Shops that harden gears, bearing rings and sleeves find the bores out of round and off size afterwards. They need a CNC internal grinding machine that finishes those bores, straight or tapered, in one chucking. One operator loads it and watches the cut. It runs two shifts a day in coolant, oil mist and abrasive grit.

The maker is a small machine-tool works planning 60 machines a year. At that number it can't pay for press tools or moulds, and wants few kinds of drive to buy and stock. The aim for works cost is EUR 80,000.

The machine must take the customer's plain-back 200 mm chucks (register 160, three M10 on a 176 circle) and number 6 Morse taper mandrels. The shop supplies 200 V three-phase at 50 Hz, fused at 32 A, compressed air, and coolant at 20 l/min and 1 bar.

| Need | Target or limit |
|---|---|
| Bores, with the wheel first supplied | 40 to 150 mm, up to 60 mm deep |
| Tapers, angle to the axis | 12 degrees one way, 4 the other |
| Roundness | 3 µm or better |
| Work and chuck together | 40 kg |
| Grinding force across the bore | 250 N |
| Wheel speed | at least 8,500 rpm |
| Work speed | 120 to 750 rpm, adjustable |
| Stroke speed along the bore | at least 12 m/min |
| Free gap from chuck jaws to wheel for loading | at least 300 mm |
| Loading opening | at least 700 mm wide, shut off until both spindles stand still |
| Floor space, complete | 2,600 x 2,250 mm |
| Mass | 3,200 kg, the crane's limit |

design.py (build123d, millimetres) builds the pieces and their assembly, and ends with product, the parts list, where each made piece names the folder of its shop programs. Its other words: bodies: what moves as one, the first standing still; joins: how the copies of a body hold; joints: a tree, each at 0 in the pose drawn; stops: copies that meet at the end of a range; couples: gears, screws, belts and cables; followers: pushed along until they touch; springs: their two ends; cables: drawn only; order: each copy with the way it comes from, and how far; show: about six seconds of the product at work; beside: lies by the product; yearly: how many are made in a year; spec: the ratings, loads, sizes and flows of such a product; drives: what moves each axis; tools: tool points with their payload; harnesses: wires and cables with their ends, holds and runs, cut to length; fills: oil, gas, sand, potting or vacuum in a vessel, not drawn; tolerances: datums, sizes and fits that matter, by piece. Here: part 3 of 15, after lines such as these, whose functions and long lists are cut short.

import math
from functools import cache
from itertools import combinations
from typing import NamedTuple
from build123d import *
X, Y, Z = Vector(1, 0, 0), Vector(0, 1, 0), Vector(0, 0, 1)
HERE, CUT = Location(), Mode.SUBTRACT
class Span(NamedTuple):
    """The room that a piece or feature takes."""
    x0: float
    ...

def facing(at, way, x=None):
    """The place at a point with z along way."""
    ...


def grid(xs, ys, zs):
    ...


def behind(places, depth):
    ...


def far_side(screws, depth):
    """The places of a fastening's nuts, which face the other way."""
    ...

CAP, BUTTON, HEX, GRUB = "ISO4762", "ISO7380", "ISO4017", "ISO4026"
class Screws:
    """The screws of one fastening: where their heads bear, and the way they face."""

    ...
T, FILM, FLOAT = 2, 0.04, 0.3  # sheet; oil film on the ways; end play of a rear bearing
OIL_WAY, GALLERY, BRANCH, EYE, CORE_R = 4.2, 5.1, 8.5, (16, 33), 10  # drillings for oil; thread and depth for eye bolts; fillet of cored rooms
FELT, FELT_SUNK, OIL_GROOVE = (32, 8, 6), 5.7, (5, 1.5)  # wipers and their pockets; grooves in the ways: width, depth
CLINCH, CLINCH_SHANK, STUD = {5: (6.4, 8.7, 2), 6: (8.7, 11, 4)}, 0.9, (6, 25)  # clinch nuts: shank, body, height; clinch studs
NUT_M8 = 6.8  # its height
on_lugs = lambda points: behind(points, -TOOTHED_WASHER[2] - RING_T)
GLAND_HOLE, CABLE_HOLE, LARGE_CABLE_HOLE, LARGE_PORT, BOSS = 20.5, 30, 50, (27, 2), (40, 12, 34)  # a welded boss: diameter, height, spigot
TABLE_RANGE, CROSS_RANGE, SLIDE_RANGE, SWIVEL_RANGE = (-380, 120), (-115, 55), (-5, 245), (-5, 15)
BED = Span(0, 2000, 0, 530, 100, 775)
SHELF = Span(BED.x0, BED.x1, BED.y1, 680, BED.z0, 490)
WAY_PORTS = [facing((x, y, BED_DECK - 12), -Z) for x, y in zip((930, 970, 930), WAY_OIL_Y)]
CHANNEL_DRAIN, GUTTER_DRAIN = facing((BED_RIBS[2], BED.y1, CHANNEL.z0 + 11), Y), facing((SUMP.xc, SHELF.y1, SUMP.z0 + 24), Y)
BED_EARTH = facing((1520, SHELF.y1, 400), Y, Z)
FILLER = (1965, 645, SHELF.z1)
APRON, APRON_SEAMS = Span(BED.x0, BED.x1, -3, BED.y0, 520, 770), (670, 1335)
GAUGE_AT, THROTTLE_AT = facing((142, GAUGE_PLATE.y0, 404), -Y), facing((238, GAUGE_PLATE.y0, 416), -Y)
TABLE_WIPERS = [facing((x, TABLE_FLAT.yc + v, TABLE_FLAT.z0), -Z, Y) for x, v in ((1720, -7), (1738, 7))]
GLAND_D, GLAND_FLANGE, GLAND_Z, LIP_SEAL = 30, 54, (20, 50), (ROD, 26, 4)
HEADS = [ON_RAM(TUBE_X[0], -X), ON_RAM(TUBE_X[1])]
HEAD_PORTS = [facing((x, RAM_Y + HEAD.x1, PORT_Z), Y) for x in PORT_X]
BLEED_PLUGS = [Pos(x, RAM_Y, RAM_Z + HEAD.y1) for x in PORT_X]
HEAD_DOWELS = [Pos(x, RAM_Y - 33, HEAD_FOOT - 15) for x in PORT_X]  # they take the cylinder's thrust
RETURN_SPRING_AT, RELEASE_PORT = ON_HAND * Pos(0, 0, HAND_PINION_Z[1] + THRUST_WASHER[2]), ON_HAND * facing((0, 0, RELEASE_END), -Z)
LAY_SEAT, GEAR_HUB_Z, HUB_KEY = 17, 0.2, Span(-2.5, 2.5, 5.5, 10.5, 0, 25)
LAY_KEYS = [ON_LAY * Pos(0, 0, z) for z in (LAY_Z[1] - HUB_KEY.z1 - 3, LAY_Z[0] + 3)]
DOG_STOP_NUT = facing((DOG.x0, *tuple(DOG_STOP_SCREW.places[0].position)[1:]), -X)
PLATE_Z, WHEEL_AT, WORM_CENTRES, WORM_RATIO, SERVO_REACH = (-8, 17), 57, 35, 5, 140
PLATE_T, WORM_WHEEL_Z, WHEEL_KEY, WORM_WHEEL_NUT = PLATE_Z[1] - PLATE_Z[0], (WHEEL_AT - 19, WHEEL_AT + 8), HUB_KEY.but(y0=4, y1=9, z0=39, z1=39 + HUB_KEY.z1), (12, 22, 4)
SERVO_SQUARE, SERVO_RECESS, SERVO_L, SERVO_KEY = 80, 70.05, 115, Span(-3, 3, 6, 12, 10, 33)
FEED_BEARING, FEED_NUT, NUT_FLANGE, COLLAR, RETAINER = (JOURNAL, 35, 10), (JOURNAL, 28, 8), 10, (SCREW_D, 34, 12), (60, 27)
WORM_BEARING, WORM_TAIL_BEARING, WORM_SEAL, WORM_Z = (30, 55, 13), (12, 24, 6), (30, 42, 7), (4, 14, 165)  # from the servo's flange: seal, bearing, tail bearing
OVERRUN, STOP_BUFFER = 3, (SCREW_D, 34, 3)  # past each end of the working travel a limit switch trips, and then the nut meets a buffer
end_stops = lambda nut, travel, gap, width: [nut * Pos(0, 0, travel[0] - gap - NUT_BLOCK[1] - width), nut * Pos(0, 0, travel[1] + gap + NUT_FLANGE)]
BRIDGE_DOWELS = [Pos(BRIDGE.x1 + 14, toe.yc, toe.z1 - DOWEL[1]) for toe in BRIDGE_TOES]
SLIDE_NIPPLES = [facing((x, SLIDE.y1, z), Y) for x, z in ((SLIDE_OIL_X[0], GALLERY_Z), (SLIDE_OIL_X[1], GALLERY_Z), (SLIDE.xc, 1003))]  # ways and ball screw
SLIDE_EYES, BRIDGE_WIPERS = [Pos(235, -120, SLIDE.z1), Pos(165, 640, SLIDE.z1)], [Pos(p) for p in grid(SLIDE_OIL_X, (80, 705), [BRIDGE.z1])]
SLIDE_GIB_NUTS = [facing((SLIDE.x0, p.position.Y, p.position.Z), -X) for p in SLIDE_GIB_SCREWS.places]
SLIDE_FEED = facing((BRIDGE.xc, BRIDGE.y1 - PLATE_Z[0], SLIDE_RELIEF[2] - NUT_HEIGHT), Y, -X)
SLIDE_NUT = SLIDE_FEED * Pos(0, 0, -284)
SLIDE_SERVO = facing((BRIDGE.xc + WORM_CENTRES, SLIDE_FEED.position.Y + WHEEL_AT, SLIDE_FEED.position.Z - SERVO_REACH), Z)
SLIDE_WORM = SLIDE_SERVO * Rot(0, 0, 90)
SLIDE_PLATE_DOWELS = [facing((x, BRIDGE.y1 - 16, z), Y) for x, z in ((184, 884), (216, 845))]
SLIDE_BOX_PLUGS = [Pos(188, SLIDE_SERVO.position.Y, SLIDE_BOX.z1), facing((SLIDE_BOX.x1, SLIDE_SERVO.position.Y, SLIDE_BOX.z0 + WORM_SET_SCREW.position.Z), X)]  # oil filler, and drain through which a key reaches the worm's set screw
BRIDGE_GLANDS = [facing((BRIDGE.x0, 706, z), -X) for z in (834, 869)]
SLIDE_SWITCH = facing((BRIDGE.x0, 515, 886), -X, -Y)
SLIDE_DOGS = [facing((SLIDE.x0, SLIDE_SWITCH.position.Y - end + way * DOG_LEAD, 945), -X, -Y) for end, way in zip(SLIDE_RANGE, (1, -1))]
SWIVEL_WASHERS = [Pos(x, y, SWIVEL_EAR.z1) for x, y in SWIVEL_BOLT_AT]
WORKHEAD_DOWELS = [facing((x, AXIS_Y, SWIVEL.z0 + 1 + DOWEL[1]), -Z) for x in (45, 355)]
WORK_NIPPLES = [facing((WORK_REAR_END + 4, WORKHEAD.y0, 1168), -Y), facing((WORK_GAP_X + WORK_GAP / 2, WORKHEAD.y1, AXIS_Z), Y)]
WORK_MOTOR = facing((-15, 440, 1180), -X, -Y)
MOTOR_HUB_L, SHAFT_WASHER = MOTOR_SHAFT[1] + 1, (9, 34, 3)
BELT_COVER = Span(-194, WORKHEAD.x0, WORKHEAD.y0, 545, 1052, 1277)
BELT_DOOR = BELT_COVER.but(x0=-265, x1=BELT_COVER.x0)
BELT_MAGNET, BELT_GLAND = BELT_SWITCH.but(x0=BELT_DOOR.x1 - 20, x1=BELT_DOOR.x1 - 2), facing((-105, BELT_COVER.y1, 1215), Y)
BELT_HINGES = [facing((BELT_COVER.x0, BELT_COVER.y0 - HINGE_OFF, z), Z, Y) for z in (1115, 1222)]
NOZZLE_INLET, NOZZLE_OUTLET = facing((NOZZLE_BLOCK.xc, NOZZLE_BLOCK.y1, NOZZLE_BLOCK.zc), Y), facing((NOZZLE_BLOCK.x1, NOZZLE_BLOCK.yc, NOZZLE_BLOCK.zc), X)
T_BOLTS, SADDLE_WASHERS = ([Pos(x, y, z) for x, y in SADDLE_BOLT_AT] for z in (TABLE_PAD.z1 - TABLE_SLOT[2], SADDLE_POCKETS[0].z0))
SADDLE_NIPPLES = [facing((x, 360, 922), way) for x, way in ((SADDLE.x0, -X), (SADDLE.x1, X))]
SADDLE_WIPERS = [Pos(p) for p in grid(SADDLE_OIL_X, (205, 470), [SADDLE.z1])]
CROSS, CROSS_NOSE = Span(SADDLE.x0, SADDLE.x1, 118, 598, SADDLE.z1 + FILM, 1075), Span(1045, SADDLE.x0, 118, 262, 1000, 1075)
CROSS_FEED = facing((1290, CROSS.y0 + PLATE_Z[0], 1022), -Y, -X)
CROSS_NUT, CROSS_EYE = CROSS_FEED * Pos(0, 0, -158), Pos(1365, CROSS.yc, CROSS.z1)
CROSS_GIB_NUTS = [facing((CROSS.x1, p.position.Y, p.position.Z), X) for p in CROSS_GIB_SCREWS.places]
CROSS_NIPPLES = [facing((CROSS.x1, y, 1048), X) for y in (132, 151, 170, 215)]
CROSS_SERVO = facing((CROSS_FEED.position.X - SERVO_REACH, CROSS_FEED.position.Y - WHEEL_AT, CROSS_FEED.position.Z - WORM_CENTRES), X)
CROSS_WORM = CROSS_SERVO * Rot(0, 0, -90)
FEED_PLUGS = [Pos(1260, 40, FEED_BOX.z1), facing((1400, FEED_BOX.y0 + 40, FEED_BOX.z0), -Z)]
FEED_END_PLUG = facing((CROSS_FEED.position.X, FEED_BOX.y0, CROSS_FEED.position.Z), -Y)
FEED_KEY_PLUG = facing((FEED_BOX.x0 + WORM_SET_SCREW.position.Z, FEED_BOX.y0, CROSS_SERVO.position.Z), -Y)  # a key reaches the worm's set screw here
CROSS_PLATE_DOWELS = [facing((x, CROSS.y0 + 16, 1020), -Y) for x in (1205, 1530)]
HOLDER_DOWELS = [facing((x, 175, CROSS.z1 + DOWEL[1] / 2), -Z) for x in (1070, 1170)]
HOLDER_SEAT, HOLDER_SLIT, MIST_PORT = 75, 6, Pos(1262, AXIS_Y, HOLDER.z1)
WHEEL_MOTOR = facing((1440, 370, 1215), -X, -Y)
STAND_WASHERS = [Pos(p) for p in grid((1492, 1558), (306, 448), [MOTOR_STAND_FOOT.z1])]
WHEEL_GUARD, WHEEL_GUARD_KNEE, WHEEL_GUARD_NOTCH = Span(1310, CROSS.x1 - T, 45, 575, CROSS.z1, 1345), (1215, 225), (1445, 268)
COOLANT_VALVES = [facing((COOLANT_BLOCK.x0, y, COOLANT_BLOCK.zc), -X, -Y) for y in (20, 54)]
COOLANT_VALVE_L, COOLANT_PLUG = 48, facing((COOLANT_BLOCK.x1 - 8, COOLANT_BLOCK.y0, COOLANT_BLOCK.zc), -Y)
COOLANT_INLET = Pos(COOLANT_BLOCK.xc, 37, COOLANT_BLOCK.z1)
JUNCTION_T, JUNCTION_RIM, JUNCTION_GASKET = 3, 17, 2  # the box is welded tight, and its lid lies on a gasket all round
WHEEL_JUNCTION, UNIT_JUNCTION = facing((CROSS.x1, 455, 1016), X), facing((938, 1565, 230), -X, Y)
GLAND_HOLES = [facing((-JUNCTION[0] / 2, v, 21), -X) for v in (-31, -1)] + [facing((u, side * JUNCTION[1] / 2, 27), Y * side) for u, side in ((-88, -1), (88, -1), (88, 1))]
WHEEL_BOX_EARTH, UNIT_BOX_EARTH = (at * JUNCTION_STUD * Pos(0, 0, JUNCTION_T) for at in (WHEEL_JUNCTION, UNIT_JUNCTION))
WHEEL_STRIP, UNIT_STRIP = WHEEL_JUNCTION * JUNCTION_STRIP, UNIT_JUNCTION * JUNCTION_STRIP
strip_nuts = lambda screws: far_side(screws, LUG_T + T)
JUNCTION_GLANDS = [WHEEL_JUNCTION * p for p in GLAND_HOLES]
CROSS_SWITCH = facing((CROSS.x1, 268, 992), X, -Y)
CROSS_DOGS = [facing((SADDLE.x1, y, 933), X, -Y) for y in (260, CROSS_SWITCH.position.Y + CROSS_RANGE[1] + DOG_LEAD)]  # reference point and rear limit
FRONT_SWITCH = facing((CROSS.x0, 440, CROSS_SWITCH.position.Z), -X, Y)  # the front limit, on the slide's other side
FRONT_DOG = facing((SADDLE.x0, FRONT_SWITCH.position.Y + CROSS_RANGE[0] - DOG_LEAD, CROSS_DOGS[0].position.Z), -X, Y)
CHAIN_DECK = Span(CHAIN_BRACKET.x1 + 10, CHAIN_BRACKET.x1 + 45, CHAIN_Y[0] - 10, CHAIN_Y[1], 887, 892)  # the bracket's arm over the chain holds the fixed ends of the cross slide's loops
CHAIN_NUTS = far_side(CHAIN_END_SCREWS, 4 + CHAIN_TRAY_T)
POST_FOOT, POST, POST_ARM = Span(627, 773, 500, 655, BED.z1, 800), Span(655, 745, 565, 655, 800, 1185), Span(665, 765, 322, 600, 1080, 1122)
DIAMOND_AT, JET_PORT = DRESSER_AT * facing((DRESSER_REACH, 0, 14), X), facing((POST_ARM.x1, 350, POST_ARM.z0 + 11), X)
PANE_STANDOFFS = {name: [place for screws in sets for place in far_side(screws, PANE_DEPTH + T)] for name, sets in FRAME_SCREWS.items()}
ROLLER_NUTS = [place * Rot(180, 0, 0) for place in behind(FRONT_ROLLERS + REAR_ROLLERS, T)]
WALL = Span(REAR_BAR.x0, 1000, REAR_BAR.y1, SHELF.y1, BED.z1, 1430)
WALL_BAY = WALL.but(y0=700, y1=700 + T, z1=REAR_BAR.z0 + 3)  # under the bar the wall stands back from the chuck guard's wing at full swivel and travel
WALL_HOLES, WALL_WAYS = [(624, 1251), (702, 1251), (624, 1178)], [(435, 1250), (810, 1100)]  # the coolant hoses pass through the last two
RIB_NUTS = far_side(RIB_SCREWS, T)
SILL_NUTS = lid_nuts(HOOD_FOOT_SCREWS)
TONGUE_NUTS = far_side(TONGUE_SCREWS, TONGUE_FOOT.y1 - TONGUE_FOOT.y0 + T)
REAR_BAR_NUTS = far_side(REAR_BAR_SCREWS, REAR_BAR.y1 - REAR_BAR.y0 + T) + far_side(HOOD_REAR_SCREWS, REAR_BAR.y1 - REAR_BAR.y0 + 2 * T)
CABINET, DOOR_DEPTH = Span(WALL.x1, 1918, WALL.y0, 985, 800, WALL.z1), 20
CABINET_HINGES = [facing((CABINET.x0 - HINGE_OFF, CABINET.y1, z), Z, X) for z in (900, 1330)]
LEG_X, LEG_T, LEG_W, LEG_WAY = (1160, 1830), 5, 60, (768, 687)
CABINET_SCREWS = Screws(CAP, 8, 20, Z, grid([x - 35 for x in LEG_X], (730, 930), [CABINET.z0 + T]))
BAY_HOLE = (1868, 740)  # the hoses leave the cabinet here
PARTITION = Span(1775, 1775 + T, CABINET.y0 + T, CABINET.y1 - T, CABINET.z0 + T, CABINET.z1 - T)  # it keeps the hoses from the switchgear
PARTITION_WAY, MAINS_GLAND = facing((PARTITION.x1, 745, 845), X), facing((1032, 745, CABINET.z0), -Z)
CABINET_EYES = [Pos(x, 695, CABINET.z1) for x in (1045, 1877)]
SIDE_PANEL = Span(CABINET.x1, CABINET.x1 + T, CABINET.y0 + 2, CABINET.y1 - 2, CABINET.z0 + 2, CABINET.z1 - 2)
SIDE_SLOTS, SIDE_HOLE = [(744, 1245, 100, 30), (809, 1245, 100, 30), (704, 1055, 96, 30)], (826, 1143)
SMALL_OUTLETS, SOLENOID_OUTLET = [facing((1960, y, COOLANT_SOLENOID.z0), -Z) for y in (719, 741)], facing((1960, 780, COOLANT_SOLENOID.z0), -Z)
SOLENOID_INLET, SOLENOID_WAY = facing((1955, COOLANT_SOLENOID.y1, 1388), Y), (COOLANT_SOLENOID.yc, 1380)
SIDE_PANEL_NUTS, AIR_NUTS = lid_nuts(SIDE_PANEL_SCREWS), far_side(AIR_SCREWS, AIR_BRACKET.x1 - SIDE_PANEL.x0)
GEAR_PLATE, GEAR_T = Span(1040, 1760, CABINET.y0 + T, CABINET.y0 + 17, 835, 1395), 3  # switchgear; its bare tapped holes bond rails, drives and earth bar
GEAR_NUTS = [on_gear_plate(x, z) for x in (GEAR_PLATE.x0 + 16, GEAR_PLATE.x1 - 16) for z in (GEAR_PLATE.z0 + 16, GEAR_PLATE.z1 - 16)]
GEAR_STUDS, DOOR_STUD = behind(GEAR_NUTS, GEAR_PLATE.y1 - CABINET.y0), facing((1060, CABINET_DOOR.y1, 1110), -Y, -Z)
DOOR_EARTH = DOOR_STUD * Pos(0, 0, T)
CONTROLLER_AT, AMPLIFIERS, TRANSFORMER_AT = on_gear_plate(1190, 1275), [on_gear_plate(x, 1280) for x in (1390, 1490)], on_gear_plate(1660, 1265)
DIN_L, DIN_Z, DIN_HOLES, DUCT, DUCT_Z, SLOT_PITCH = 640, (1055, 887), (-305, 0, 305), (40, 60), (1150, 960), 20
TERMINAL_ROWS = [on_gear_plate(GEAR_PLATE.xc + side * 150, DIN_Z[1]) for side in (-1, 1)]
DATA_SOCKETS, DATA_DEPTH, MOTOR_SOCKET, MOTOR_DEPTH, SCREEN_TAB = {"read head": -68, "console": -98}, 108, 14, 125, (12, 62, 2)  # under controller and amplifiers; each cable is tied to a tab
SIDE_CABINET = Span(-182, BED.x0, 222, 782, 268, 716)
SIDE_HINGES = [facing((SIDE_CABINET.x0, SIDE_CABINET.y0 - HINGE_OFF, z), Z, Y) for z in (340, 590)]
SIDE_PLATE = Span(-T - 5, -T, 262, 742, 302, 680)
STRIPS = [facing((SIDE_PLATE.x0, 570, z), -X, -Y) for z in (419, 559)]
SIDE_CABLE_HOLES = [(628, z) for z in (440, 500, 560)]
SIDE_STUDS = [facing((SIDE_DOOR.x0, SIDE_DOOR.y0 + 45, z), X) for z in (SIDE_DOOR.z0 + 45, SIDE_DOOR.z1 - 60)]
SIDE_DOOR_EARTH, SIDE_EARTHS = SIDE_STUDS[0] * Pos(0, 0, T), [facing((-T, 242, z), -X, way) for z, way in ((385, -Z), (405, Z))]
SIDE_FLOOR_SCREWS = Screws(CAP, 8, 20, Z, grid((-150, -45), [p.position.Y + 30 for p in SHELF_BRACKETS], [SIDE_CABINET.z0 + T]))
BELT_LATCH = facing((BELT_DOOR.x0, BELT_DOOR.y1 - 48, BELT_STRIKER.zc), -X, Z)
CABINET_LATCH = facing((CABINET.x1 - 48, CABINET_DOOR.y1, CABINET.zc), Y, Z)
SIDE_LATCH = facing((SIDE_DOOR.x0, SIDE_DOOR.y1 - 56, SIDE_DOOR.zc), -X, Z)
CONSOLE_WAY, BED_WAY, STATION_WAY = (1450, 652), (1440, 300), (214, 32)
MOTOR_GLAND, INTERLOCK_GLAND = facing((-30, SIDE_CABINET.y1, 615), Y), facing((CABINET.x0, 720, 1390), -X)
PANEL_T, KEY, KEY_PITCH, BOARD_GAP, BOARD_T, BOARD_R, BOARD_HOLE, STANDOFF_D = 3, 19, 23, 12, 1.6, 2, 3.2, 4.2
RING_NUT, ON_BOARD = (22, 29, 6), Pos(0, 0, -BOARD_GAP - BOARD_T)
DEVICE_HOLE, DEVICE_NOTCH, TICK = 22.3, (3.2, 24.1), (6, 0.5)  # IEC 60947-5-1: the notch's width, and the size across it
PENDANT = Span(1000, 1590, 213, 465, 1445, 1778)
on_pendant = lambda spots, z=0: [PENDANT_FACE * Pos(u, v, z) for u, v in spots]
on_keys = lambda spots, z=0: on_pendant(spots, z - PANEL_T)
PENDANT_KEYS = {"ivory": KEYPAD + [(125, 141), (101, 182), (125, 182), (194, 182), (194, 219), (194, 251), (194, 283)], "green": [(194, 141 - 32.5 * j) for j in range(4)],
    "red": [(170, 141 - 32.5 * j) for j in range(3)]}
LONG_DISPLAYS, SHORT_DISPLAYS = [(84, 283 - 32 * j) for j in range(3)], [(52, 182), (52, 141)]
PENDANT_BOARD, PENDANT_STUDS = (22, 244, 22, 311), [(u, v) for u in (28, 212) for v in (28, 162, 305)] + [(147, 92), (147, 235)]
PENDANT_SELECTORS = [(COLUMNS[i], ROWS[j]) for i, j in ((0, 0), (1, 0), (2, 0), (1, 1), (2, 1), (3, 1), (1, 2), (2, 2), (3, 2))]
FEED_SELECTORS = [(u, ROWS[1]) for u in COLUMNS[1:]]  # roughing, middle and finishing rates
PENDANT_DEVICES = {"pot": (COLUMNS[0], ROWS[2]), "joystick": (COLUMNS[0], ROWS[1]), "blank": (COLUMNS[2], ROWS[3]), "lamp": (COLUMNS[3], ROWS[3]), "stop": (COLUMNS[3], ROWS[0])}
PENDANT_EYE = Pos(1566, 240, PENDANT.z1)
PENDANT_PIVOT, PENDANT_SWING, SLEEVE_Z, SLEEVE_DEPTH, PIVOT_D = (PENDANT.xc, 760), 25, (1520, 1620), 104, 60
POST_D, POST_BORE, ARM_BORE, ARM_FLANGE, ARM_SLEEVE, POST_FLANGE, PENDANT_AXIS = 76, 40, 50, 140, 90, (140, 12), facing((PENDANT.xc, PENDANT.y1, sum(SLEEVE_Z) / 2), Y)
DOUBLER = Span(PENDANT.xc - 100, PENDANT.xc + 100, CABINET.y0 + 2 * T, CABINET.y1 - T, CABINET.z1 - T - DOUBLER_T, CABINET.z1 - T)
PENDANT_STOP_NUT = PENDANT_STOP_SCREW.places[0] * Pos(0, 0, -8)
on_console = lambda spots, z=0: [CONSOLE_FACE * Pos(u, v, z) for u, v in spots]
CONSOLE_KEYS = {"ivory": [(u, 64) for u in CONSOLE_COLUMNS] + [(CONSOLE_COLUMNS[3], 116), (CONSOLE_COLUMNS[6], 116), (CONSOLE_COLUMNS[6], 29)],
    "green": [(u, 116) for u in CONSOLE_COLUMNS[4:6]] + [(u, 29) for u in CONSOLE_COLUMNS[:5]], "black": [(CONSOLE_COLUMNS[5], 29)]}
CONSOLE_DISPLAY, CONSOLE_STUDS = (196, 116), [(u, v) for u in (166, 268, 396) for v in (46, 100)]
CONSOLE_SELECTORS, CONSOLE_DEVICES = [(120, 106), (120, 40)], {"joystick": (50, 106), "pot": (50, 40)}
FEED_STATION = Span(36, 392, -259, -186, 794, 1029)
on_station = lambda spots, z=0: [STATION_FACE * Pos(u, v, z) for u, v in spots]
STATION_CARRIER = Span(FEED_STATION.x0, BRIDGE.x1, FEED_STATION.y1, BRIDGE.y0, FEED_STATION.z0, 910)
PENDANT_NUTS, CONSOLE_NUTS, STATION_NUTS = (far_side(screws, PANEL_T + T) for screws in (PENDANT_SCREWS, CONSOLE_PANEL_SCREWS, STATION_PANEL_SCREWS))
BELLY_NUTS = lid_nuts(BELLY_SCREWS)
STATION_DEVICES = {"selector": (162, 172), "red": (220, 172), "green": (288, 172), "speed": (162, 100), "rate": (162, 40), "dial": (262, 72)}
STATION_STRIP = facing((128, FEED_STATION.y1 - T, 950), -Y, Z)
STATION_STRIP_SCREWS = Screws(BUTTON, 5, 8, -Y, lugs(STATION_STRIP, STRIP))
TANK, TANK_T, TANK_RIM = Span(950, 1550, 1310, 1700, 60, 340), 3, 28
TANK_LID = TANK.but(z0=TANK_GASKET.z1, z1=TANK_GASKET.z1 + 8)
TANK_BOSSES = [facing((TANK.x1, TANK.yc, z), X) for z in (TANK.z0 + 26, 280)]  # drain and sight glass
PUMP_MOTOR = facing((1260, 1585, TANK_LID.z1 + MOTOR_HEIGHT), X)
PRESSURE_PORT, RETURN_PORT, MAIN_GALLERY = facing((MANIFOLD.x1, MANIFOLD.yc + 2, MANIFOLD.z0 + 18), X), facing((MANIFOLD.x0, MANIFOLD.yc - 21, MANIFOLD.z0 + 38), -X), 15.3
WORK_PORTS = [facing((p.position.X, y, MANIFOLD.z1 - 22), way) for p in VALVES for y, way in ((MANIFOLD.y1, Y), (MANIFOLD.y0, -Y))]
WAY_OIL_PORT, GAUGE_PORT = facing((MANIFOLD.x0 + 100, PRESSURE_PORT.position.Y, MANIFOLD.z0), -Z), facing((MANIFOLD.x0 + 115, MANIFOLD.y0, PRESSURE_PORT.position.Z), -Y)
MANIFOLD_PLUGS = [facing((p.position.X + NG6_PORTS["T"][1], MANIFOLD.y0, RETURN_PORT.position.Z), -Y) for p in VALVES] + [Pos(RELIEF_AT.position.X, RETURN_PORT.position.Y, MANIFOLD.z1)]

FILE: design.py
UNIT_GLANDS = [UNIT_JUNCTION * p for p in GLAND_HOLES]
TANK_FEET = [Pos(TANK.x0 + 6, 0), Pos(TANK.x1 - 6, 2 * TANK.yc) * Rot(0, 0, 180)]
TANK_FILLER, SUCTION, RELEASE_RETURN = Pos(1480, 1380, TANK_LID.z1), Pos(1480, PUMP_MOTOR.position.Y, TANK_LID.z0), Pos(1230, 1380, TANK_LID.z1)
VALVE_RETURN, TANK_EARTH = Pos(1000, 1452, TANK_LID.z1), facing((992, 1485, TANK_LID.z1), Z, -X)
PUMP_DRAIN = Pos(1280, 1455, TANK_LID.z1)
TANK_RETURNS, DOWN_PIPE = [RELEASE_RETURN, VALVE_RETURN, PUMP_DRAIN], 240  # every return ends well under the oil
OIL_FILTER = Span(1310, 1380, 1365, 1419, TANK_LID.z1, TANK_LID.z1 + 50)  # its head, between pump and manifold; the bowl unscrews upward
OIL_FILTER_SCREWS = Screws(CAP, 8, 20, Z, grid([OIL_FILTER.xc], (OIL_FILTER.y0 - 12, OIL_FILTER.y1 + 12), [TANK_LID.z1 + 6]))
TANK_EARTH_SCREW = Screws(BUTTON, 6, 12, Z, [p.position for p in on_lugs([TANK_EARTH])])
TANK_LUG, TANK_LUGS = (36, 40, 8, 18), [facing((x, y, 312), Y, out) for x, out in ((TANK.x0, -X), (TANK.x1, X)) for y in (TANK.y0 + 20, TANK.y1 - 20)]  # reach, height, thickness, eye

# ---------------------------------------------------------------- cables, their terminals and what holds them
PHASES = ("L1", "L2", "L3")
nets = lambda name, *ends: tuple(f"{name} {end}" for end in ends)
motor_nets = lambda name: (*nets(name, "U", "V", "W"), "PE")
servo_nets = lambda name: (*motor_nets(name), *nets(name, "DSL+", "DSL-"))
bus_nets = lambda name: nets(name, "24V", "0V", "A", "B")
SERVO_CABLE, BUS_CABLE = "6x0.75 screened hybrid servo chain cable", "2x2x0.34 screened twisted pair cable"
CABLES = {  # kind, diameter, amps, and the net of each core; all jackets bear oil and coolant
    "mains": ("4x6 rubber cable H07RN-F", 17, 24, (*nets("mains", *PHASES), "PE")),
    "way oil": ("2x0.5 cable", 5, 0.01, nets("way oil", "24V", "in")),
    "release": ("2x0.5 cable", 5, 0.35, nets("release", "out", "0V")),
    "slide limit": ("2x0.75 grey cable", 6.2, 0.01, nets("slide limit", "24V", "in")),
    "slide home": ("2x0.75 grey cable", 6.2, 0.01, nets("slide home", "24V", "in")),
    "belt door": ("4x0.34 robot cable", 5.5, 0.05, nets("belt door", 11, 21, 22, 12)),
    "parked": ("3x0.25 sensor cable", 4, 0.02, nets("parked", "24V", "0V", "in")),
    "lowered": ("3x0.25 sensor cable", 4, 0.02, nets("lowered", "24V", "0V", "in")),
    "cross switches": ("6x0.25 robot cable", 5.5, 0.01, tuple(net for name in ("cross home", "rear limit", "front limit") for net in nets(name, "24V", "in"))),
    "station": ("9x0.25 screened cable", 7.2, 0.1, nets("station", "24V", "0V", "axis", "stop", "start", "rate", "speed", "A", "B")),
    "work speed": ("3x0.5 screened cable", 6, 0.01, nets("work speed", "set", "0V", "actual")),
    "inverter control": ("6x0.5 screened cable", 7.5, 0.02, (*nets("inverter", "run", "fault", "common"), *nets("inverter", "STO1", "STO2", "STO 0V"))),
    "valves": ("8x0.75 cable", 10, 1.3, (*nets("dresser valve", "a", "b", "0V"), *nets("bypass", "out", "0V"), *nets("table valve", "a", "b", "0V"))),
    "bed earth": ("4 mm2", 4.3, 0, ("PE",)),
    "inverter": ("6x2.5 screened cable", 12, 8, (*nets("inverter", *PHASES), "PE", *nets("work", "U", "V"))),
    "wheel motor": ("4x2.5 orange robot cable", 10.4, 8.5, motor_nets("wheel")),
    "pump motor": ("4x2.5 cable", 10.4, 6, motor_nets("pump")),
    "coolant": ("2x0.5 cable", 5, 0.4, nets("coolant", "out", "0V")),
    "air": ("2x0.5 cable", 5, 0.01, nets("air", "24V", "in")),
    "work motor": ("4x1.5 grey screened robot cable", 10, 6.5, motor_nets("work")),
    "slide servo": (SERVO_CABLE, 9.6, 2.6, servo_nets("slide")),
    "cross servo": (SERVO_CABLE, 9.6, 2.6, servo_nets("cross")),
    "read head": (BUS_CABLE, 6, 0.1, bus_nets("scale")),
    "console": (BUS_CABLE, 6, 0.2, bus_nets("console")),
    "pendant": (BUS_CABLE, 6, 1.3, bus_nets("pendant")),
    "emergency stop": ("4x0.34 robot cable", 5.5, 0.05, nets("stop", 11, 12, 21, 22)),
    "interlock": ("6x0.34 cable", 6.2, 0.25, nets("door", 11, 12, 21, 22, "unlock", "0V")),
}
GLAND_BORE, SMALL_GLAND_BORE, SEAL_PLAY = 10.6, 6.3, 0.2
# The terminal rows count from the left, 1 to 42 and 43 to 84; a cable's cores take the ways from this one on, and it enters the floor right under them
WAY_PITCH, ROW_WAYS, WAY_DEPTH = 6.2, 42, 20
FIRST_WAY = {"way oil": 10, "release": 12, "slide limit": 14, "slide home": 16, "belt door": 18, "parked": 22, "lowered": 25, "cross switches": 28, "station": 34, "work speed": 43,
             "inverter control": 46, "valves": 52, "bed earth": 61, "inverter": 63, "wheel motor": 70, "pump motor": 75, "coolant": 81, "air": 83}
way_x = lambda way: TERMINAL_ROWS[way > ROW_WAYS].position.X + WAY_PITCH * (way - ROW_WAYS * (way > ROW_WAYS) - (ROW_WAYS + 1) / 2)
ENTRY, ENTRY_HOLE = Span(1164, 1660, 681, 743, CABINET.z0 + T, CABINET.z0 + 10), Span(1170, 1654, 686, 738, CABINET.z0, CABINET.z0 + T)
ENTRY_ROWS = (GEAR_PLATE.y1 + WAY_DEPTH, 727)  # the second takes the screened cables that go on unbroken to controller and amplifiers
ENTRIES = {**{name: (way_x(way + (len(CABLES[name][3]) - 1) / 2), ENTRY_ROWS[0]) for name, way in FIRST_WAY.items() if name not in ("coolant", "air")},
           **{name: (CONTROLLER_AT.position.X - u, ENTRY_ROWS[1]) for name, u in DATA_SOCKETS.items()},
           **{name: (at.position.X - MOTOR_SOCKET, ENTRY_ROWS[1]) for name, at in zip(("slide servo", "cross servo"), AMPLIFIERS)}}
CONTROLLER_TABS, AMPLIFIER_TABS = tuple((u, DATA_DEPTH - CABLES[name][1] / 2) for name, u in DATA_SOCKETS.items()), ((MOTOR_SOCKET, MOTOR_DEPTH - CABLES["slide servo"][1] / 2),)
SERVO_SOCKET, MOTOR_OUTLETS = facing((SERVO_SQUARE / 2 + 12, 0, -70), X), {"work": facing((-50, 112, -80), -X), "pump": facing((60, 112, -80), X)}
# The place of a tie lies on what carries it, with x along the cable
MOUNT, MOUNT_SEAT, TIE_SLOT = Span(-19, 7, -10.5, 10.5, 0, 7), Pos(-11, 0, 2.5), (6, 4)
PENDANT_LOOM_U, PENDANT_LOOM_V = 330, (90, 182, 237)  # the spine and the three arms of the loom behind the pendant's panel
SCREWED_MOUNTS = {
    "Bed": [*(facing((x, SHELF.y1, 685), Y, X) for x in (330, 750)), facing((1330, BED.y1, 725), Y, -Z)],
    "Flank": [facing((CROSS.x0, 470, 1063), -X, Y)],
    "Ledge": [facing((x, WHEEL_GUARD.y1 + 12, CROSS.z1), Z, X) for x in (1296, 1575)] + [facing((1224, 470, CROSS.z1), Z, Y)],
    "Corner": [facing((CROSS.x1, 584, 1012), X, Z)],
    "Dresser": [facing((POST_ARM.x0 + 22, 470, POST_ARM.z1), Z, Y)],
    "Inverter": [facing((-60, SIDE_CABINET.y1 - 20, SIDE_CABINET.z1), Z, Y)],
    "Tank lid": [facing((990, 1506, TANK_LID.z1), Z, -X)],
}
BONDED_MOUNTS = {  # by the sheet that they stick to
    "Splash wall": [facing((x, WALL.y0 + T, 1412), Y, X) for x in (470, 760)],
    "Cabinet frame": [facing((CABINET.x0 + T, MAINS_GLAND.position.Y, 1150), X, Z)],
    "Cabinet": [facing((1190, 930, CABINET.z0 + T), Z, -X), facing((1450, 745, CABINET.z1 - T), -Z, X)],
    "Partition": [facing((PARTITION.x1, 790, 1010), X, -Z)],
    "Station panel": [facing((FEED_STATION.x0 + 191, FEED_STATION.y0, FEED_STATION.z0 + 150), Y, -Z)],
    "Tank": [facing((TANK.x0 + 22, TANK.y1, 200), Y, -Z)],
    "Pendant case": [facing((1100, 300, PENDANT.z1 - T), -Z, X)],
    "Pendant panel": [facing((PENDANT.x0 + PENDANT_LOOM_U, PENDANT.y0, PENDANT.z0 + v), Y, Z) for v in (56, 200)],
}
MOUNT_SCREWS = {name: Screws(BUTTON, 5, 10, Plane(places[0]).z_dir, [(place * MOUNT_SEAT).position for place in places]) for name, places in SCREWED_MOUNTS.items()}
SIDE_MOUNT_NUTS = far_side(MOUNT_SCREWS["Inverter"], MOUNT_SEAT.position.Z + T)
GEAR_TIES = {name: facing((x, GEAR_PLATE.y1, DIN_Z[0]), Y, -Z) for name, x in (("control", 1066), ("power", 1734))}
BELT_TIES = [facing((-50, BELT_COVER.y1, 1258), Y, -X), *(facing((-150, BELT_COVER.y1, z), Y, -Z) for z in (1185, 1072)), facing((BELT_GLAND.position.X, BELT_COVER.y1, 1115), Y, Z)]
LEG_TAB = (615, 665)  # a flange on each leg, in line with its foot
LEG_TIES = [facing((x - 35, SHELF.y1, sum(LEG_TAB) / 2), -Y, X) for x in LEG_X]
BUSH_WALL, BUSH_TONGUE = 3, (4, 8, 16)  # each grommet has a tongue for a tie: thickness, width, height
DECK_HOLES = [Pos(CHAIN_DECK.xc, y, CHAIN_DECK.z1) for y in (551, 564, 576, 588, 600, 615)]  # for the ties, between the lanes

# ---------------------------------------------------------------- pieces that serve in several places: the places of each use
FEEDS = {"Slide": (SLIDE_FEED, SLIDE_NUT, SLIDE_SERVO, SLIDE_WORM), "Cross": (CROSS_FEED, CROSS_NUT, CROSS_SERVO, CROSS_WORM)}
FEED_TRAVELS = {"Slide": SLIDE_RANGE, "Cross": CROSS_RANGE}
SWITCHES = {"Slide": SLIDE_SWITCH, "Cross": CROSS_SWITCH, "Front": FRONT_SWITCH}
ON_SCREW, ON_NUT, ON_SERVO, ON_WORM = range(4)
LATCHES = {"Belt": BELT_LATCH, "Cabinet": CABINET_LATCH, "Inverter": SIDE_LATCH}
EARTH_POINTS = {"Bed": [BED_EARTH], "Cabinet door": [DOOR_EARTH], "Inverter door": [SIDE_DOOR_EARTH], "Inverter": SIDE_EARTHS, "Tank": [TANK_EARTH],
                "Wheelhead box": [WHEEL_BOX_EARTH], "Unit box": [UNIT_BOX_EARTH]}
in_feeds = lambda use, on, *zs: {f"{name} {use}": [places[on] * Pos(0, 0, z) for z in zs or [0]] for name, places in FEEDS.items()}
ring_nuts = lambda places, t=PANEL_T: behind(places, t + RING_NUT[2])
SHARED = {
    "Ball screw": in_feeds("ball screw", ON_SCREW),
    "Ball nut": in_feeds("ball nut", ON_NUT),
    "Nut bracket": in_feeds("nut bracket", ON_NUT),
    "Stop collar": {f"{name} stop collar": end_stops(FEEDS[name][ON_NUT], travel, OVERRUN + STOP_BUFFER[2], COLLAR[2]) for name, travel in FEED_TRAVELS.items()},
    "Stop buffer": {f"{name} stop buffer": end_stops(FEEDS[name][ON_NUT], travel, OVERRUN, STOP_BUFFER[2]) for name, travel in FEED_TRAVELS.items()},
    "Feed bearing inner ring": in_feeds("bearing inner ring", ON_SCREW, 0, FEED_BEARING[2]),
    "Feed bearing outer ring": in_feeds("bearing outer ring", ON_SCREW, 0, FEED_BEARING[2]),
    "Bearing retainer": in_feeds("bearing retainer", ON_SCREW),
    "Ball screw locknut": in_feeds("screw locknut", ON_SCREW, 2 * FEED_BEARING[2]),
    "Worm wheel": in_feeds("worm wheel", ON_SCREW),
    "Parallel key": {"Lay gear key": LAY_KEYS[:1], "Pinion key": LAY_KEYS[1:],
                     **{f"{name} wheel key": [places[ON_SCREW] * Pos(0, WHEEL_KEY.y0 - HUB_KEY.y0, WHEEL_KEY.z0)] for name, places in FEEDS.items()}},
    "Worm wheel locknut": in_feeds("wheel locknut", ON_SCREW, WORM_WHEEL_Z[1]),
    "Worm": in_feeds("worm", ON_WORM),
    "Worm bearing inner ring": in_feeds("worm bearing inner ring", ON_SERVO, WORM_Z[1]),
    "Worm bearing outer ring": in_feeds("worm bearing outer ring", ON_SERVO, WORM_Z[1]),
    "Worm tail inner ring": in_feeds("worm tail inner ring", ON_SERVO, WORM_Z[2]),
    "Worm tail outer ring": in_feeds("worm tail outer ring", ON_SERVO, WORM_Z[2]),
    "Seal holder": in_feeds("seal holder", ON_SERVO),
    "Worm seal": in_feeds("worm seal", ON_SERVO, WORM_Z[0]),
    "Servo": in_feeds("servo", ON_SERVO),
    "Servo shaft": in_feeds("servo shaft", ON_WORM),
    "Lip seal": {"Rod wiper": [head * Pos(0, 0, GLAND_Z[1] - LIP_SEAL[2]) for head in HEADS], **in_feeds("screw seal", ON_SCREW, PLATE_Z[0])},
    "Limit switch": {f"{name} limit switch": [at] for name, at in SWITCHES.items()},
    "Switch plunger": {f"{name} switch plunger": [at] for name, at in SWITCHES.items()},
    "Switch dog": {"Slide dog": SLIDE_DOGS, "Cross dog": CROSS_DOGS, "Front dog": [FRONT_DOG]},
    "Gib nut": {"Slide gib nut": SLIDE_GIB_NUTS, "Cross gib nut": CROSS_GIB_NUTS},
    "Wiper": {"Table wiper": TABLE_WIPERS, "Bridge wiper": BRIDGE_WIPERS, "Saddle wiper": SADDLE_WIPERS},
    "Nipple": {"Slide nipple": SLIDE_NIPPLES, "Work nipple": WORK_NIPPLES, "Saddle nipple": SADDLE_NIPPLES, "Cross nipple": CROSS_NIPPLES},
    "Dowel": {"Bridge dowel": BRIDGE_DOWELS, "Slide plate dowel": SLIDE_PLATE_DOWELS, "Cross plate dowel": CROSS_PLATE_DOWELS,
              "Workhead dowel": WORKHEAD_DOWELS, "Holder dowel": HOLDER_DOWELS, "Head dowel": HEAD_DOWELS},
    "Pipe plug": {"Bleed plug": BLEED_PLUGS, "Slide box plug": SLIDE_BOX_PLUGS[:1], "Slide key plug": SLIDE_BOX_PLUGS[1:], "Cross key plug": [FEED_KEY_PLUG],
                  "Coolant plug": [COOLANT_PLUG], "Manifold plug": MANIFOLD_PLUGS},
    "Pipe union": {"Way union": WAY_PORTS, "Release union": [RELEASE_PORT], "Mist union": [MIST_PORT], "Nozzle inlet": [NOZZLE_INLET], "Jet union": [JET_PORT],
                   "Small outlet": SMALL_OUTLETS},
    "Hose union": {"Cylinder union": HEAD_PORTS, "Drain union": [CHANNEL_DRAIN], "Coolant inlet": [COOLANT_INLET],
                   "Solenoid union": [SOLENOID_OUTLET, SOLENOID_INLET], "Manifold union": [PRESSURE_PORT, RETURN_PORT, WAY_OIL_PORT, *WORK_PORTS]},
    "Coolant valve": {"Wheelhead valve": COOLANT_VALVES, "Guard valve": [NOZZLE_OUTLET]},
    "Boss": {"Tank boss": TANK_BOSSES},
    "Screw plug": {"Filler plug": [Pos(FILLER)], "Drain plug": [TANK_BOSSES[0] * Pos(0, 0, BOSS[1])], "Feed end plug": [FEED_END_PLUG], "Feed box plug": FEED_PLUGS},
    "Washer M12": {"Swivel washer": SWIVEL_WASHERS, "Saddle washer": SADDLE_WASHERS, "Stand washer": STAND_WASHERS},
    "Shaft washer": {"Work pulley washer": [WORK_MOTOR * Pos(0, 0, MOTOR_HUB_L)], "Wheel pulley washer": [WHEEL_MOTOR * Pos(0, 0, MOTOR_HUB_L)]},
    "Nut M8": {"Dog stop nut": [DOG_STOP_NUT], "Pendant stop nut": [PENDANT_STOP_NUT], "Cabinet eye nut": behind(CABINET_EYES, T + NUT_M8), "Pendant eye nut": behind([PENDANT_EYE], T + NUT_M8),
               "Leg nut": behind(CABINET_SCREWS.places, T + LEG_T + NUT_M8), "Shelf nut": behind(SIDE_FLOOR_SCREWS.places, T + LEG_T + NUT_M8)},
    "Eye bolt": {"Cabinet eye bolt": CABINET_EYES, "Pendant eye bolt": [PENDANT_EYE]},
    "Cable gland": {"Junction gland": JUNCTION_GLANDS[2:], "Motor gland": [MOTOR_GLAND], "Unit gland": UNIT_GLANDS},
    "Small cable gland": {"Bridge gland": BRIDGE_GLANDS, "Switch gland": JUNCTION_GLANDS[:2], "Interlock gland": [INTERLOCK_GLAND], "Belt gland": [BELT_GLAND]},
    "Gland nut": {f"{use} gland nut": behind(places, t + 4) for use, places, t in (("Junction", JUNCTION_GLANDS, JUNCTION_T), ("Unit", UNIT_GLANDS, JUNCTION_T),
                                                                                 ("Interlock", [INTERLOCK_GLAND], T), ("Motor", [MOTOR_GLAND], T), ("Belt", [BELT_GLAND], T))},
    "Tie mount": {f"{name} mount": places for name, places in (SCREWED_MOUNTS | BONDED_MOUNTS).items()},

    "Cable bush": {"Pendant bush": [PENDANT_AXIS * Pos(0, 0, -T) * Rot(180, 0, 0)], "Console bush": [facing((CONSOLE_WAY[0], APRON.y0 - T, CONSOLE_WAY[1]), -Y, -Z)],
                   "Wall bush": [facing((x, WALL_BAY.y1, z), Y, -X) for x, z in WALL_WAYS],
                   "Station bush": [facing((STATION_CARRIER.xc, FEED_STATION.y1 - T, STATION_CARRIER.zc), -Y)],
                   "Leg bush": [facing((x, *LEG_WAY), X) for x in LEG_X], "Partition bush": [PARTITION_WAY]},
    "Large cable bush": {"Floor bush": [Pos(*BAY_HOLE, CABINET.z0 + T)], "Panel bush": [facing((SIDE_PANEL.x1, *SIDE_HOLE), X, Z)],
                         "Roof bush": [facing((*PENDANT_PIVOT, DOUBLER.z0), -Z, Y)], "Inverter bush": [facing((SIDE_PLATE.x0, *hole), -X) for hole in SIDE_CABLE_HOLES],
                         "Bed bush": [facing((BED_WAY[0], SHELF.y1, BED_WAY[1]), Y, -Z)]},
    "Clinch nut M5": {"Wall nut": REAR_BAR_NUTS[:3], "Cabinet nut": REAR_BAR_NUTS[3:], "Rib nut": RIB_NUTS, "Station strip nut": strip_nuts(STATION_STRIP_SCREWS),
                      "Sill nut": SILL_NUTS, "Side panel nut": SIDE_PANEL_NUTS,
                      "Air set nut": AIR_NUTS, "Inverter mount nut": SIDE_MOUNT_NUTS, "Pendant nut": PENDANT_NUTS, "Belly nut": BELLY_NUTS, "Roller nut": ROLLER_NUTS,
                      "Chain nut": CHAIN_NUTS, "Tongue nut": TONGUE_NUTS, "Console nut": CONSOLE_NUTS, "Station nut": STATION_NUTS},
    "Pane standoff": {f"{name} standoff": places for name, places in PANE_STANDOFFS.items()},
    "Stud": {"Gear stud": GEAR_STUDS, "Cabinet door stud": [DOOR_STUD], "Inverter door stud": SIDE_STUDS,
             "Wheelhead box stud": behind([WHEEL_BOX_EARTH], JUNCTION_T), "Unit box stud": behind([UNIT_BOX_EARTH], JUNCTION_T)},
    "Nut M6": {"Gear nut": GEAR_NUTS, "Gear back nut": behind(GEAR_NUTS, GEAR_T + 5.2), "Cabinet door nut": on_lugs([DOOR_EARTH]), "Inverter door nut": on_lugs([SIDE_DOOR_EARTH]),
               "Wheelhead box nut": on_lugs([WHEEL_BOX_EARTH]), "Unit box nut": on_lugs([UNIT_BOX_EARTH])},
    "Toothed washer": {f"{name} earth washer": points for name, points in EARTH_POINTS.items()},
    "Junction box": {"Wheelhead box": [WHEEL_JUNCTION], "Unit box": [UNIT_JUNCTION]},
    "Junction frame": {"Wheelhead box frame": [WHEEL_JUNCTION], "Unit box frame": [UNIT_JUNCTION]},
    "Junction gasket": {"Wheelhead lid gasket": [WHEEL_JUNCTION], "Unit lid gasket": [UNIT_JUNCTION]},
    "Junction lid": {"Wheelhead lid": [WHEEL_JUNCTION], "Unit lid": [UNIT_JUNCTION]},
    "Hinge pin": {"Belt hinge pin": BELT_HINGES, "Inverter hinge pin": SIDE_HINGES, "Cabinet hinge pin": CABINET_HINGES},
    "Hinge socket": {"Belt hinge socket": BELT_HINGES, "Inverter hinge socket": SIDE_HINGES, "Cabinet hinge socket": CABINET_HINGES},
    "Latch housing": {f"{name} latch housing": [at] for name, at in LATCHES.items()},
    "Latch spindle": {f"{name} latch spindle": [LATCHES[name]] for name in ("Cabinet", "Inverter")},
    "Latch cam": {f"{name} latch cam": behind([at], BELT_DOOR.x1 - BELT_DOOR.x0 if name == "Belt" else DOOR_DEPTH) for name, at in LATCHES.items()},
    "Ring nut": {"Gauge ring nut": ring_nuts([GAUGE_AT, THROTTLE_AT]), **{f"{name} latch nut": ring_nuts([at], T) for name, at in LATCHES.items()},
                 "Pendant ring nut": ring_nuts(on_pendant([*PENDANT_SELECTORS, *PENDANT_DEVICES.values()])),
                 "Console ring nut": ring_nuts(on_console([*CONSOLE_SELECTORS, *CONSOLE_DEVICES.values()])), "Station ring nut": ring_nuts(on_station(STATION_DEVICES.values()))},
    "Standoff": {"Pendant standoff": [p * Rot(180, 0, 0) for p in on_keys(PENDANT_STUDS)], "Console standoff": [p * Rot(180, 0, 0) for p in on_console(CONSOLE_STUDS)]},
    "Ivory key": {"Pendant ivory key": on_keys(PENDANT_KEYS["ivory"]), "Console ivory key": on_console(CONSOLE_KEYS["ivory"])},
    "Green key": {"Pendant green key": on_keys(PENDANT_KEYS["green"]), "Console green key": on_console(CONSOLE_KEYS["green"])},
    "Short display": {"Pendant display": on_keys(SHORT_DISPLAYS), "Console display": on_console([CONSOLE_DISPLAY])},
    "Selector": {"Pendant selector": on_pendant(spot for spot in PENDANT_SELECTORS if spot not in FEED_SELECTORS), "Console selector": on_console(CONSOLE_SELECTORS),
                 "Station selector": on_station([STATION_DEVICES["selector"], STATION_DEVICES["rate"]])},
    "Joystick": {"Cross joystick": on_pendant([PENDANT_DEVICES["joystick"]]), "Table joystick": on_console([CONSOLE_DEVICES["joystick"]])},
    "Speed knob": {"Table speed knob": on_console([CONSOLE_DEVICES["pot"]]), "Station speed knob": on_station([STATION_DEVICES["speed"]]),
                   "Work speed knob": on_pendant([PENDANT_DEVICES["pot"]])},
    "Terminal strip": {"Inverter strip": STRIPS, "Station strip": [STATION_STRIP], "Wheelhead strip": [WHEEL_STRIP], "Unit strip": [UNIT_STRIP]},
}
shared = lambda name: sum(SHARED[name].values(), [])


# ================================================================ features
PITCH = {3: 0.5, 4: 0.7, 5: 0.8, 6: 1, 8: 1.25, 10: 1.5, 12: 1.75, 16: 2, 20: 2.5}
CLEARANCE = {3: 3.4, 4: 4.5, 5: 5.5, 6: 6.6, 8: 9, 10: 11, 12: 13.5, 16: 17.5, 20: 22}
CAP_HEAD = {3: 5.5, 4: 7, 5: 8.5, 6: 10, 8: 13, 10: 16, 12: 18, 16: 24}
BUTTON_HEAD = {3: 5.7, 4: 7.6, 5: 9.5, 6: 10.5, 8: 14}
HEXAGON = {6: (10, 4), 8: (13, 5.3), 10: (16, 6.4), 12: (18, 7.5), 16: (24, 10), 20: (30, 12.5)}  # across flats, head
SOCKET = {3: 2.5, 4: 3, 5: 4, 6: 5, 8: 6, 10: 8, 12: 10}
ON_BASE = (Align.CENTER, Align.CENTER, Align.MIN)


def across(axis, at):
    """The sketch plane square to an axis, and that axis: its coordinates are (y, z), (x, z) or (x, y)."""
    return {"x": (Plane.YZ.offset(at), X), "y": (Plane.XZ.offset(-at), Y), "z": (Plane.XY.offset(at), Z)}[axis]


def outline(points, plane=Plane.XY):
    """A sketch through corners (u, v) or (u, v, radius)."""
    with BuildSketch(plane) as sketch:
        Polygon(*[p[:2] for p in points], align=None)
        for u, v, r in (p for p in points if len(p) > 2 and p[2]):
            fillet(sketch.vertices().sort_by_distance((u, v, 0))[0], r)
    return sketch.sketch


def oblong(u0, u1, v0, v1, r=0):
    return [(u0, v0, r), (u1, v0, r), (u1, v1, r), (u0, v1, r)]


def prism(axis, points, a, b, mode=Mode.ADD):
    plane, way = across(axis, min(a, b))
    extrude(outline(points, plane), abs(b - a), dir=way, mode=mode)


def block(span, mode=Mode.ADD, r=0, axis="z"):
    """A block over a span; r rounds the edges that run along the axis."""
    sizes = [span[:2], span[2:4], span[4:]]
    length = sizes.pop("xyz".index(axis))
    prism(axis, oblong(*sizes[0], *sizes[1], r), *length, mode)


def rods(axis, centres, d, a, b, mode=Mode.ADD):
    plane, way = across(axis, min(a, b))
    with BuildSketch(plane) as sketch:
        with Locations(*centres):
            Circle(d / 2)
    extrude(sketch.sketch, abs(b - a), dir=way, mode=mode)


def disc(d, a, b, mode=Mode.ADD):
    rods("z", [(0, 0)], d, a, b, mode)


def hexagon(flats, a, b, mode=Mode.ADD):
    with BuildSketch(Plane.XY.offset(a)) as sketch:
        RegularPolygon(flats / 2, 6, major_radius=False)
    extrude(sketch.sketch, b - a, mode=mode)


def spun(points, mode=Mode.ADD):
    """A body of revolution about z through (r, z) or (r, z, radius)."""
    revolve(outline(points, Plane.XZ), Axis.Z, mode=mode)


def stepped(start, *steps, bore=0, mode=Mode.ADD):
    """A shaft along z from start: each step is (diameter, the z at which it ends)."""
    ends = [start, *(z for _, z in steps)]
    spun([(bore / 2, start), *((d / 2, z) for k, (d, _) in enumerate(steps) for z in ends[k:k + 2]), (bore / 2, ends[-1])], mode)


def turned(start, outside, inside=(), edge=0.5):
    """A turned piece along z from start, with its edges broken: each step is (diameter, the z at which it ends) and may have a chamfer of its own."""
    def corners(steps):
        ends = [start, *(step[1] for step in steps)]
        return [(Vector(step[0] / 2, z), (*step, edge)[2]) for k, step in enumerate(steps) for z in ends[k:k + 2]]

    line, points = corners(outside) + corners(inside or [(0, outside[-1][1], 0)])[::-1], []
    for (before, _), (corner, size), (after, _) in zip([line[-1], *line], line, [*line[1:], line[0]]):
        sides = before - corner, after - corner
        size = min(size, *(0.45 * side.length for side in sides)) * (sides[1].cross(sides[0]).Z > 0)
        points += [corner + side.normalized() * size for side in sides] if size else [corner]
    spun([tuple(p)[:2] for p in points])


def spanner_room(flats, a, b, side):
    return Span(-flats, flats, *sorted((side * flats / 2, side * flats)), a, b)


def spanner_flats(*sizes):
    for side in (-1, 1):
        block(spanner_room(*sizes, side), CUT)


def neck(root, a, b):
    """A groove in a shaft: the relief of a thread or of a ground seat."""
    stepped(a, (root + 30, b), bore=root, mode=CUT)


def lead_in(d, z, way, inside):
    """A cone of 20 degrees that a seal slides over, at an end that faces way (+1 or -1) along z."""
    r, out = d / 2, 0.7 if inside else -0.7
    spun([(r + out, z), (r, z - 2 * way), (r - out, z - 2 * way), (r - out, z)], CUT)


def core(span, r=CORE_R):
    """A cast room with filleted corners; it opens where the span stands out of the casting."""
    with BuildPart() as room:
        block(span)
        fillet(room.edges(), r)
    add(room.part, mode=CUT)


def pads(places, shape, a, b, mode=Mode.ADD):
    """At each place a round (d) or oblong (w, h) body from z = a to b."""
    with Locations(*[p * Pos(0, 0, a) for p in places]):
        if isinstance(shape, tuple):
            Box(*shape, b - a, align=ON_BASE, mode=mode)
        else:
            Cylinder(shape / 2, b - a, align=ON_BASE, mode=mode)


def drill(screws, sink=0, at=HERE):
    """Clearance holes for a set of screws, counterbored by sink, in a piece that stands at the given place."""
    places = [at.inverse() * p for p in screws.places]
    pads(places, CLEARANCE[screws.d], -screws.length, 0, CUT)
    if sink:
        pads(places, CAP_HEAD[screws.d] + 1.5, 0, sink, CUT)


def tap(*sets, at=HERE, beyond=0):
    """Tapped holes, three pitches deeper than the screws reach; beyond takes them on through a wall."""
    for screws in sets:
        pads([at.inverse() * p for p in screws.places], screws.d, -screws.length - 3 * PITCH[screws.d] - beyond, 0, CUT)


def port(places, d, depth, passage=None, reach=0):
    """Tapped mouths, each with a passage that goes on to reach."""
    pads(places, d, -depth, 0, CUT)
    if passage:
        pads(places, passage, -reach, 0, CUT)


def ream(places, dowel, through=2):
    """Holes for dowels, reamed through both pieces."""
    pads(places, dowel[0] - 0.02, -3, dowel[1] + through, CUT)


def felt_pocket(place):
    w, h, _ = FELT
    extrude(outline(oblong(-w / 2, w / 2, -h / 2, h / 2, 3), Plane(place)), -FELT_SUNK, mode=CUT)


def t_slot(middle, top, sizes):
    """The section of a T-slot that opens upward."""
    throat, room, lip, depth = sizes
    side = [(throat / 2, top + 1), (throat / 2, top - lip), (room / 2, top - lip), (room / 2, top - depth)]
    return [(middle + u, z) for u, z in side] + [(middle - u, z) for u, z in side[::-1]]


def beside(line, t):
    """The line moved to its left by t."""
    ways = [Vector(b[0] - a[0], b[1] - a[1]).normalized() for a, b in zip(line, line[1:])]
    normals = [Vector(-w.Y, w.X) for w in ways]
    pairs = zip([normals[0], *normals], [*normals, normals[-1]])
    return [tuple(Vector(*p[:2]) + (m + n) * (t / (1 + m.dot(n))))[:2] for p, (m, n) in zip(line, pairs)]


def fold(line, t=T, r=None):
    """The section of a sheet that lies to the left of the line (t < 0: to the right), bent with the inside radius r."""
    r = r or abs(t)
    turns = [((b[0] - a[0]) * (c[1] - b[1]) - (b[1] - a[1]) * (c[0] - b[0])) * t for a, b, c in zip(line, line[1:], line[2:])]
    near = [0, *(r + abs(t) * (turn > 0) for turn in turns), 0]
    far = [0, *(r + abs(t) * (turn < 0) for turn in turns), 0]
    return [(*p, q) for p, q in zip(line, near)] + [(*p, q) for p, q in zip(beside(line, t), far)][::-1]


def box_sizes(span, opening):
    """The place of a box that is open toward "+x", "-y" and so on, with z from its back; its width, height and depth."""
    s = Span(*span)
    dx, dy, dz = s.x1 - s.x0, s.y1 - s.y0, s.z1 - s.z0
    return {"+x": (facing((s.x0, s.y0, s.z0), X, Y), dy, dz, dx), "-x": (facing((s.x1, s.y1, s.z0), -X, -Y), dy, dz, dx), "+y": (facing((s.x1, s.y0, s.z0), Y, -X), dx, dz, dy),
            "-y": (facing((s.x0, s.y1, s.z0), -Y, X), dx, dz, dy), "+z": (Pos(s.x0, s.y0, s.z0), dx, dy, dz)}[opening]


def pan(span, opening, lip=0, t=T):
    """A shallow box folded from one sheet, with relieved corners; its long walls may have return lips."""
    place, w, h, depth = box_sizes(span, opening)
    bend, gap = 2 * t, 0.5
    trough = lambda size, lip: [(lip, depth)] * bool(lip) + [(0, depth), (0, 0), (size, 0), (size, depth)] + [(size - lip, depth)] * bool(lip)
    with BuildPart() as box:
        prism("x", fold(trough(h, lip), t), bend, w - bend)
        prism("y", fold(trough(w, 0), t), bend, h - bend)
        for u in (0, w - t):
            block((u, u + t, 0, h, bend, depth))
        for v in (0, h - t):
            block((t + gap, w - t - gap, v, v + t, bend, depth - bend * bool(lip)))
    add(box.part.moved(place))


def case_back(span, opening, t=T):
    """A deep box is welded from two troughs. This one is its back with two walls."""
    place, w, h, depth = box_sizes(span, opening)
    with BuildPart() as trough:
        prism("x", fold([(0, depth), (0, 0), (h, 0), (h, depth)], t), t, w - t)
        prism("y", [(t, 0), (w - t, 0), (w - t, depth - t, t), (t, depth - t, t)], 0, h, Mode.INTERSECT)
    add(trough.part.moved(place))


def case_front(span, opening, rim, t=T):
    """The other trough: the frame round the opening, with both end walls."""
    place, w, h, depth = box_sizes(span, opening)
    with BuildPart() as trough:
        prism("y", fold([(0, 0), (0, depth), (w, depth), (w, 0)], -t), 0, h)
        prism("x", [(0, 0, 2 * t), (h, 0, 2 * t), (h, depth), (0, depth)], 0, w, Mode.INTERSECT)
        block((rim, w - rim, rim, h - rim, depth - t, depth), CUT, r=3)
    add(trough.part.moved(place))


def pierce(places, shape, t=T):
    """Holes through a sheet that lies behind the places."""
    pads(places, shape, -t, 0, CUT)


def tie_slots(places, apart, t=T):
    """Two slots through a sheet at each place; a cable along the place's x is tied to the bridge between them."""
    pierce([place * Pos(0, side * (apart + TIE_SLOT[1]) / 2) for place in places for side in (-1, 1)], TIE_SLOT, t)


def clinch_holes(nuts, d=5, at=HERE):
    pierce([at.inverse() * place for place in nuts], CLINCH[d][0])


def ticks(place, radius, count, length, sweep=360, width=0.6):
    """A scale engraved about a place's z axis, with its middle toward y."""
    step = sweep / (count - (sweep < 360))
    pads([place * Rot(0, 0, 90 - sweep / 2 + step * k) * Pos(radius, 0) for k in range(count)], (length, width), -0.5, 0, CUT)


def gauge_face(place, d, count=11, sweep=270):
    """The scale and the hand on a dial of diameter d."""
    ticks(place, 0.4 * d, count, d / 10, sweep)
    pads([place], d / 8, 0, 1.5)
    pads([place * Rot(0, 0, 150) * Pos(d / 8, 0)], (0.4 * d, 1.2), 0, 1)


def flutes(place, d, count, size, a, b, mode=CUT):
    """Oblong ribs or slots round a diameter."""
    pads([place * Rot(0, 0, 360 * (k + 0.5) / count) * Pos(d / 2, 0) for k in range(count)], size, a, b, mode)


def spun_at(place, points):
    add(revolve(outline(points, Plane.XZ), Axis.Z, mode=Mode.PRIVATE).moved(place))


def hexagons(places, flats, a, b):
    with BuildSketch(*[Plane(place).offset(a) for place in places]) as sketch:
        RegularPolygon(flats / 2, 6, major_radius=False)
    extrude(sketch.sketch, b - a)


def device_holes(places, t=PANEL_T):
    width, size = DEVICE_NOTCH
    pierce(places, DEVICE_HOLE, t)
    pierce([place * Pos(0, size - DEVICE_HOLE / 2 - width / 2) for place in places], (width, width), t)
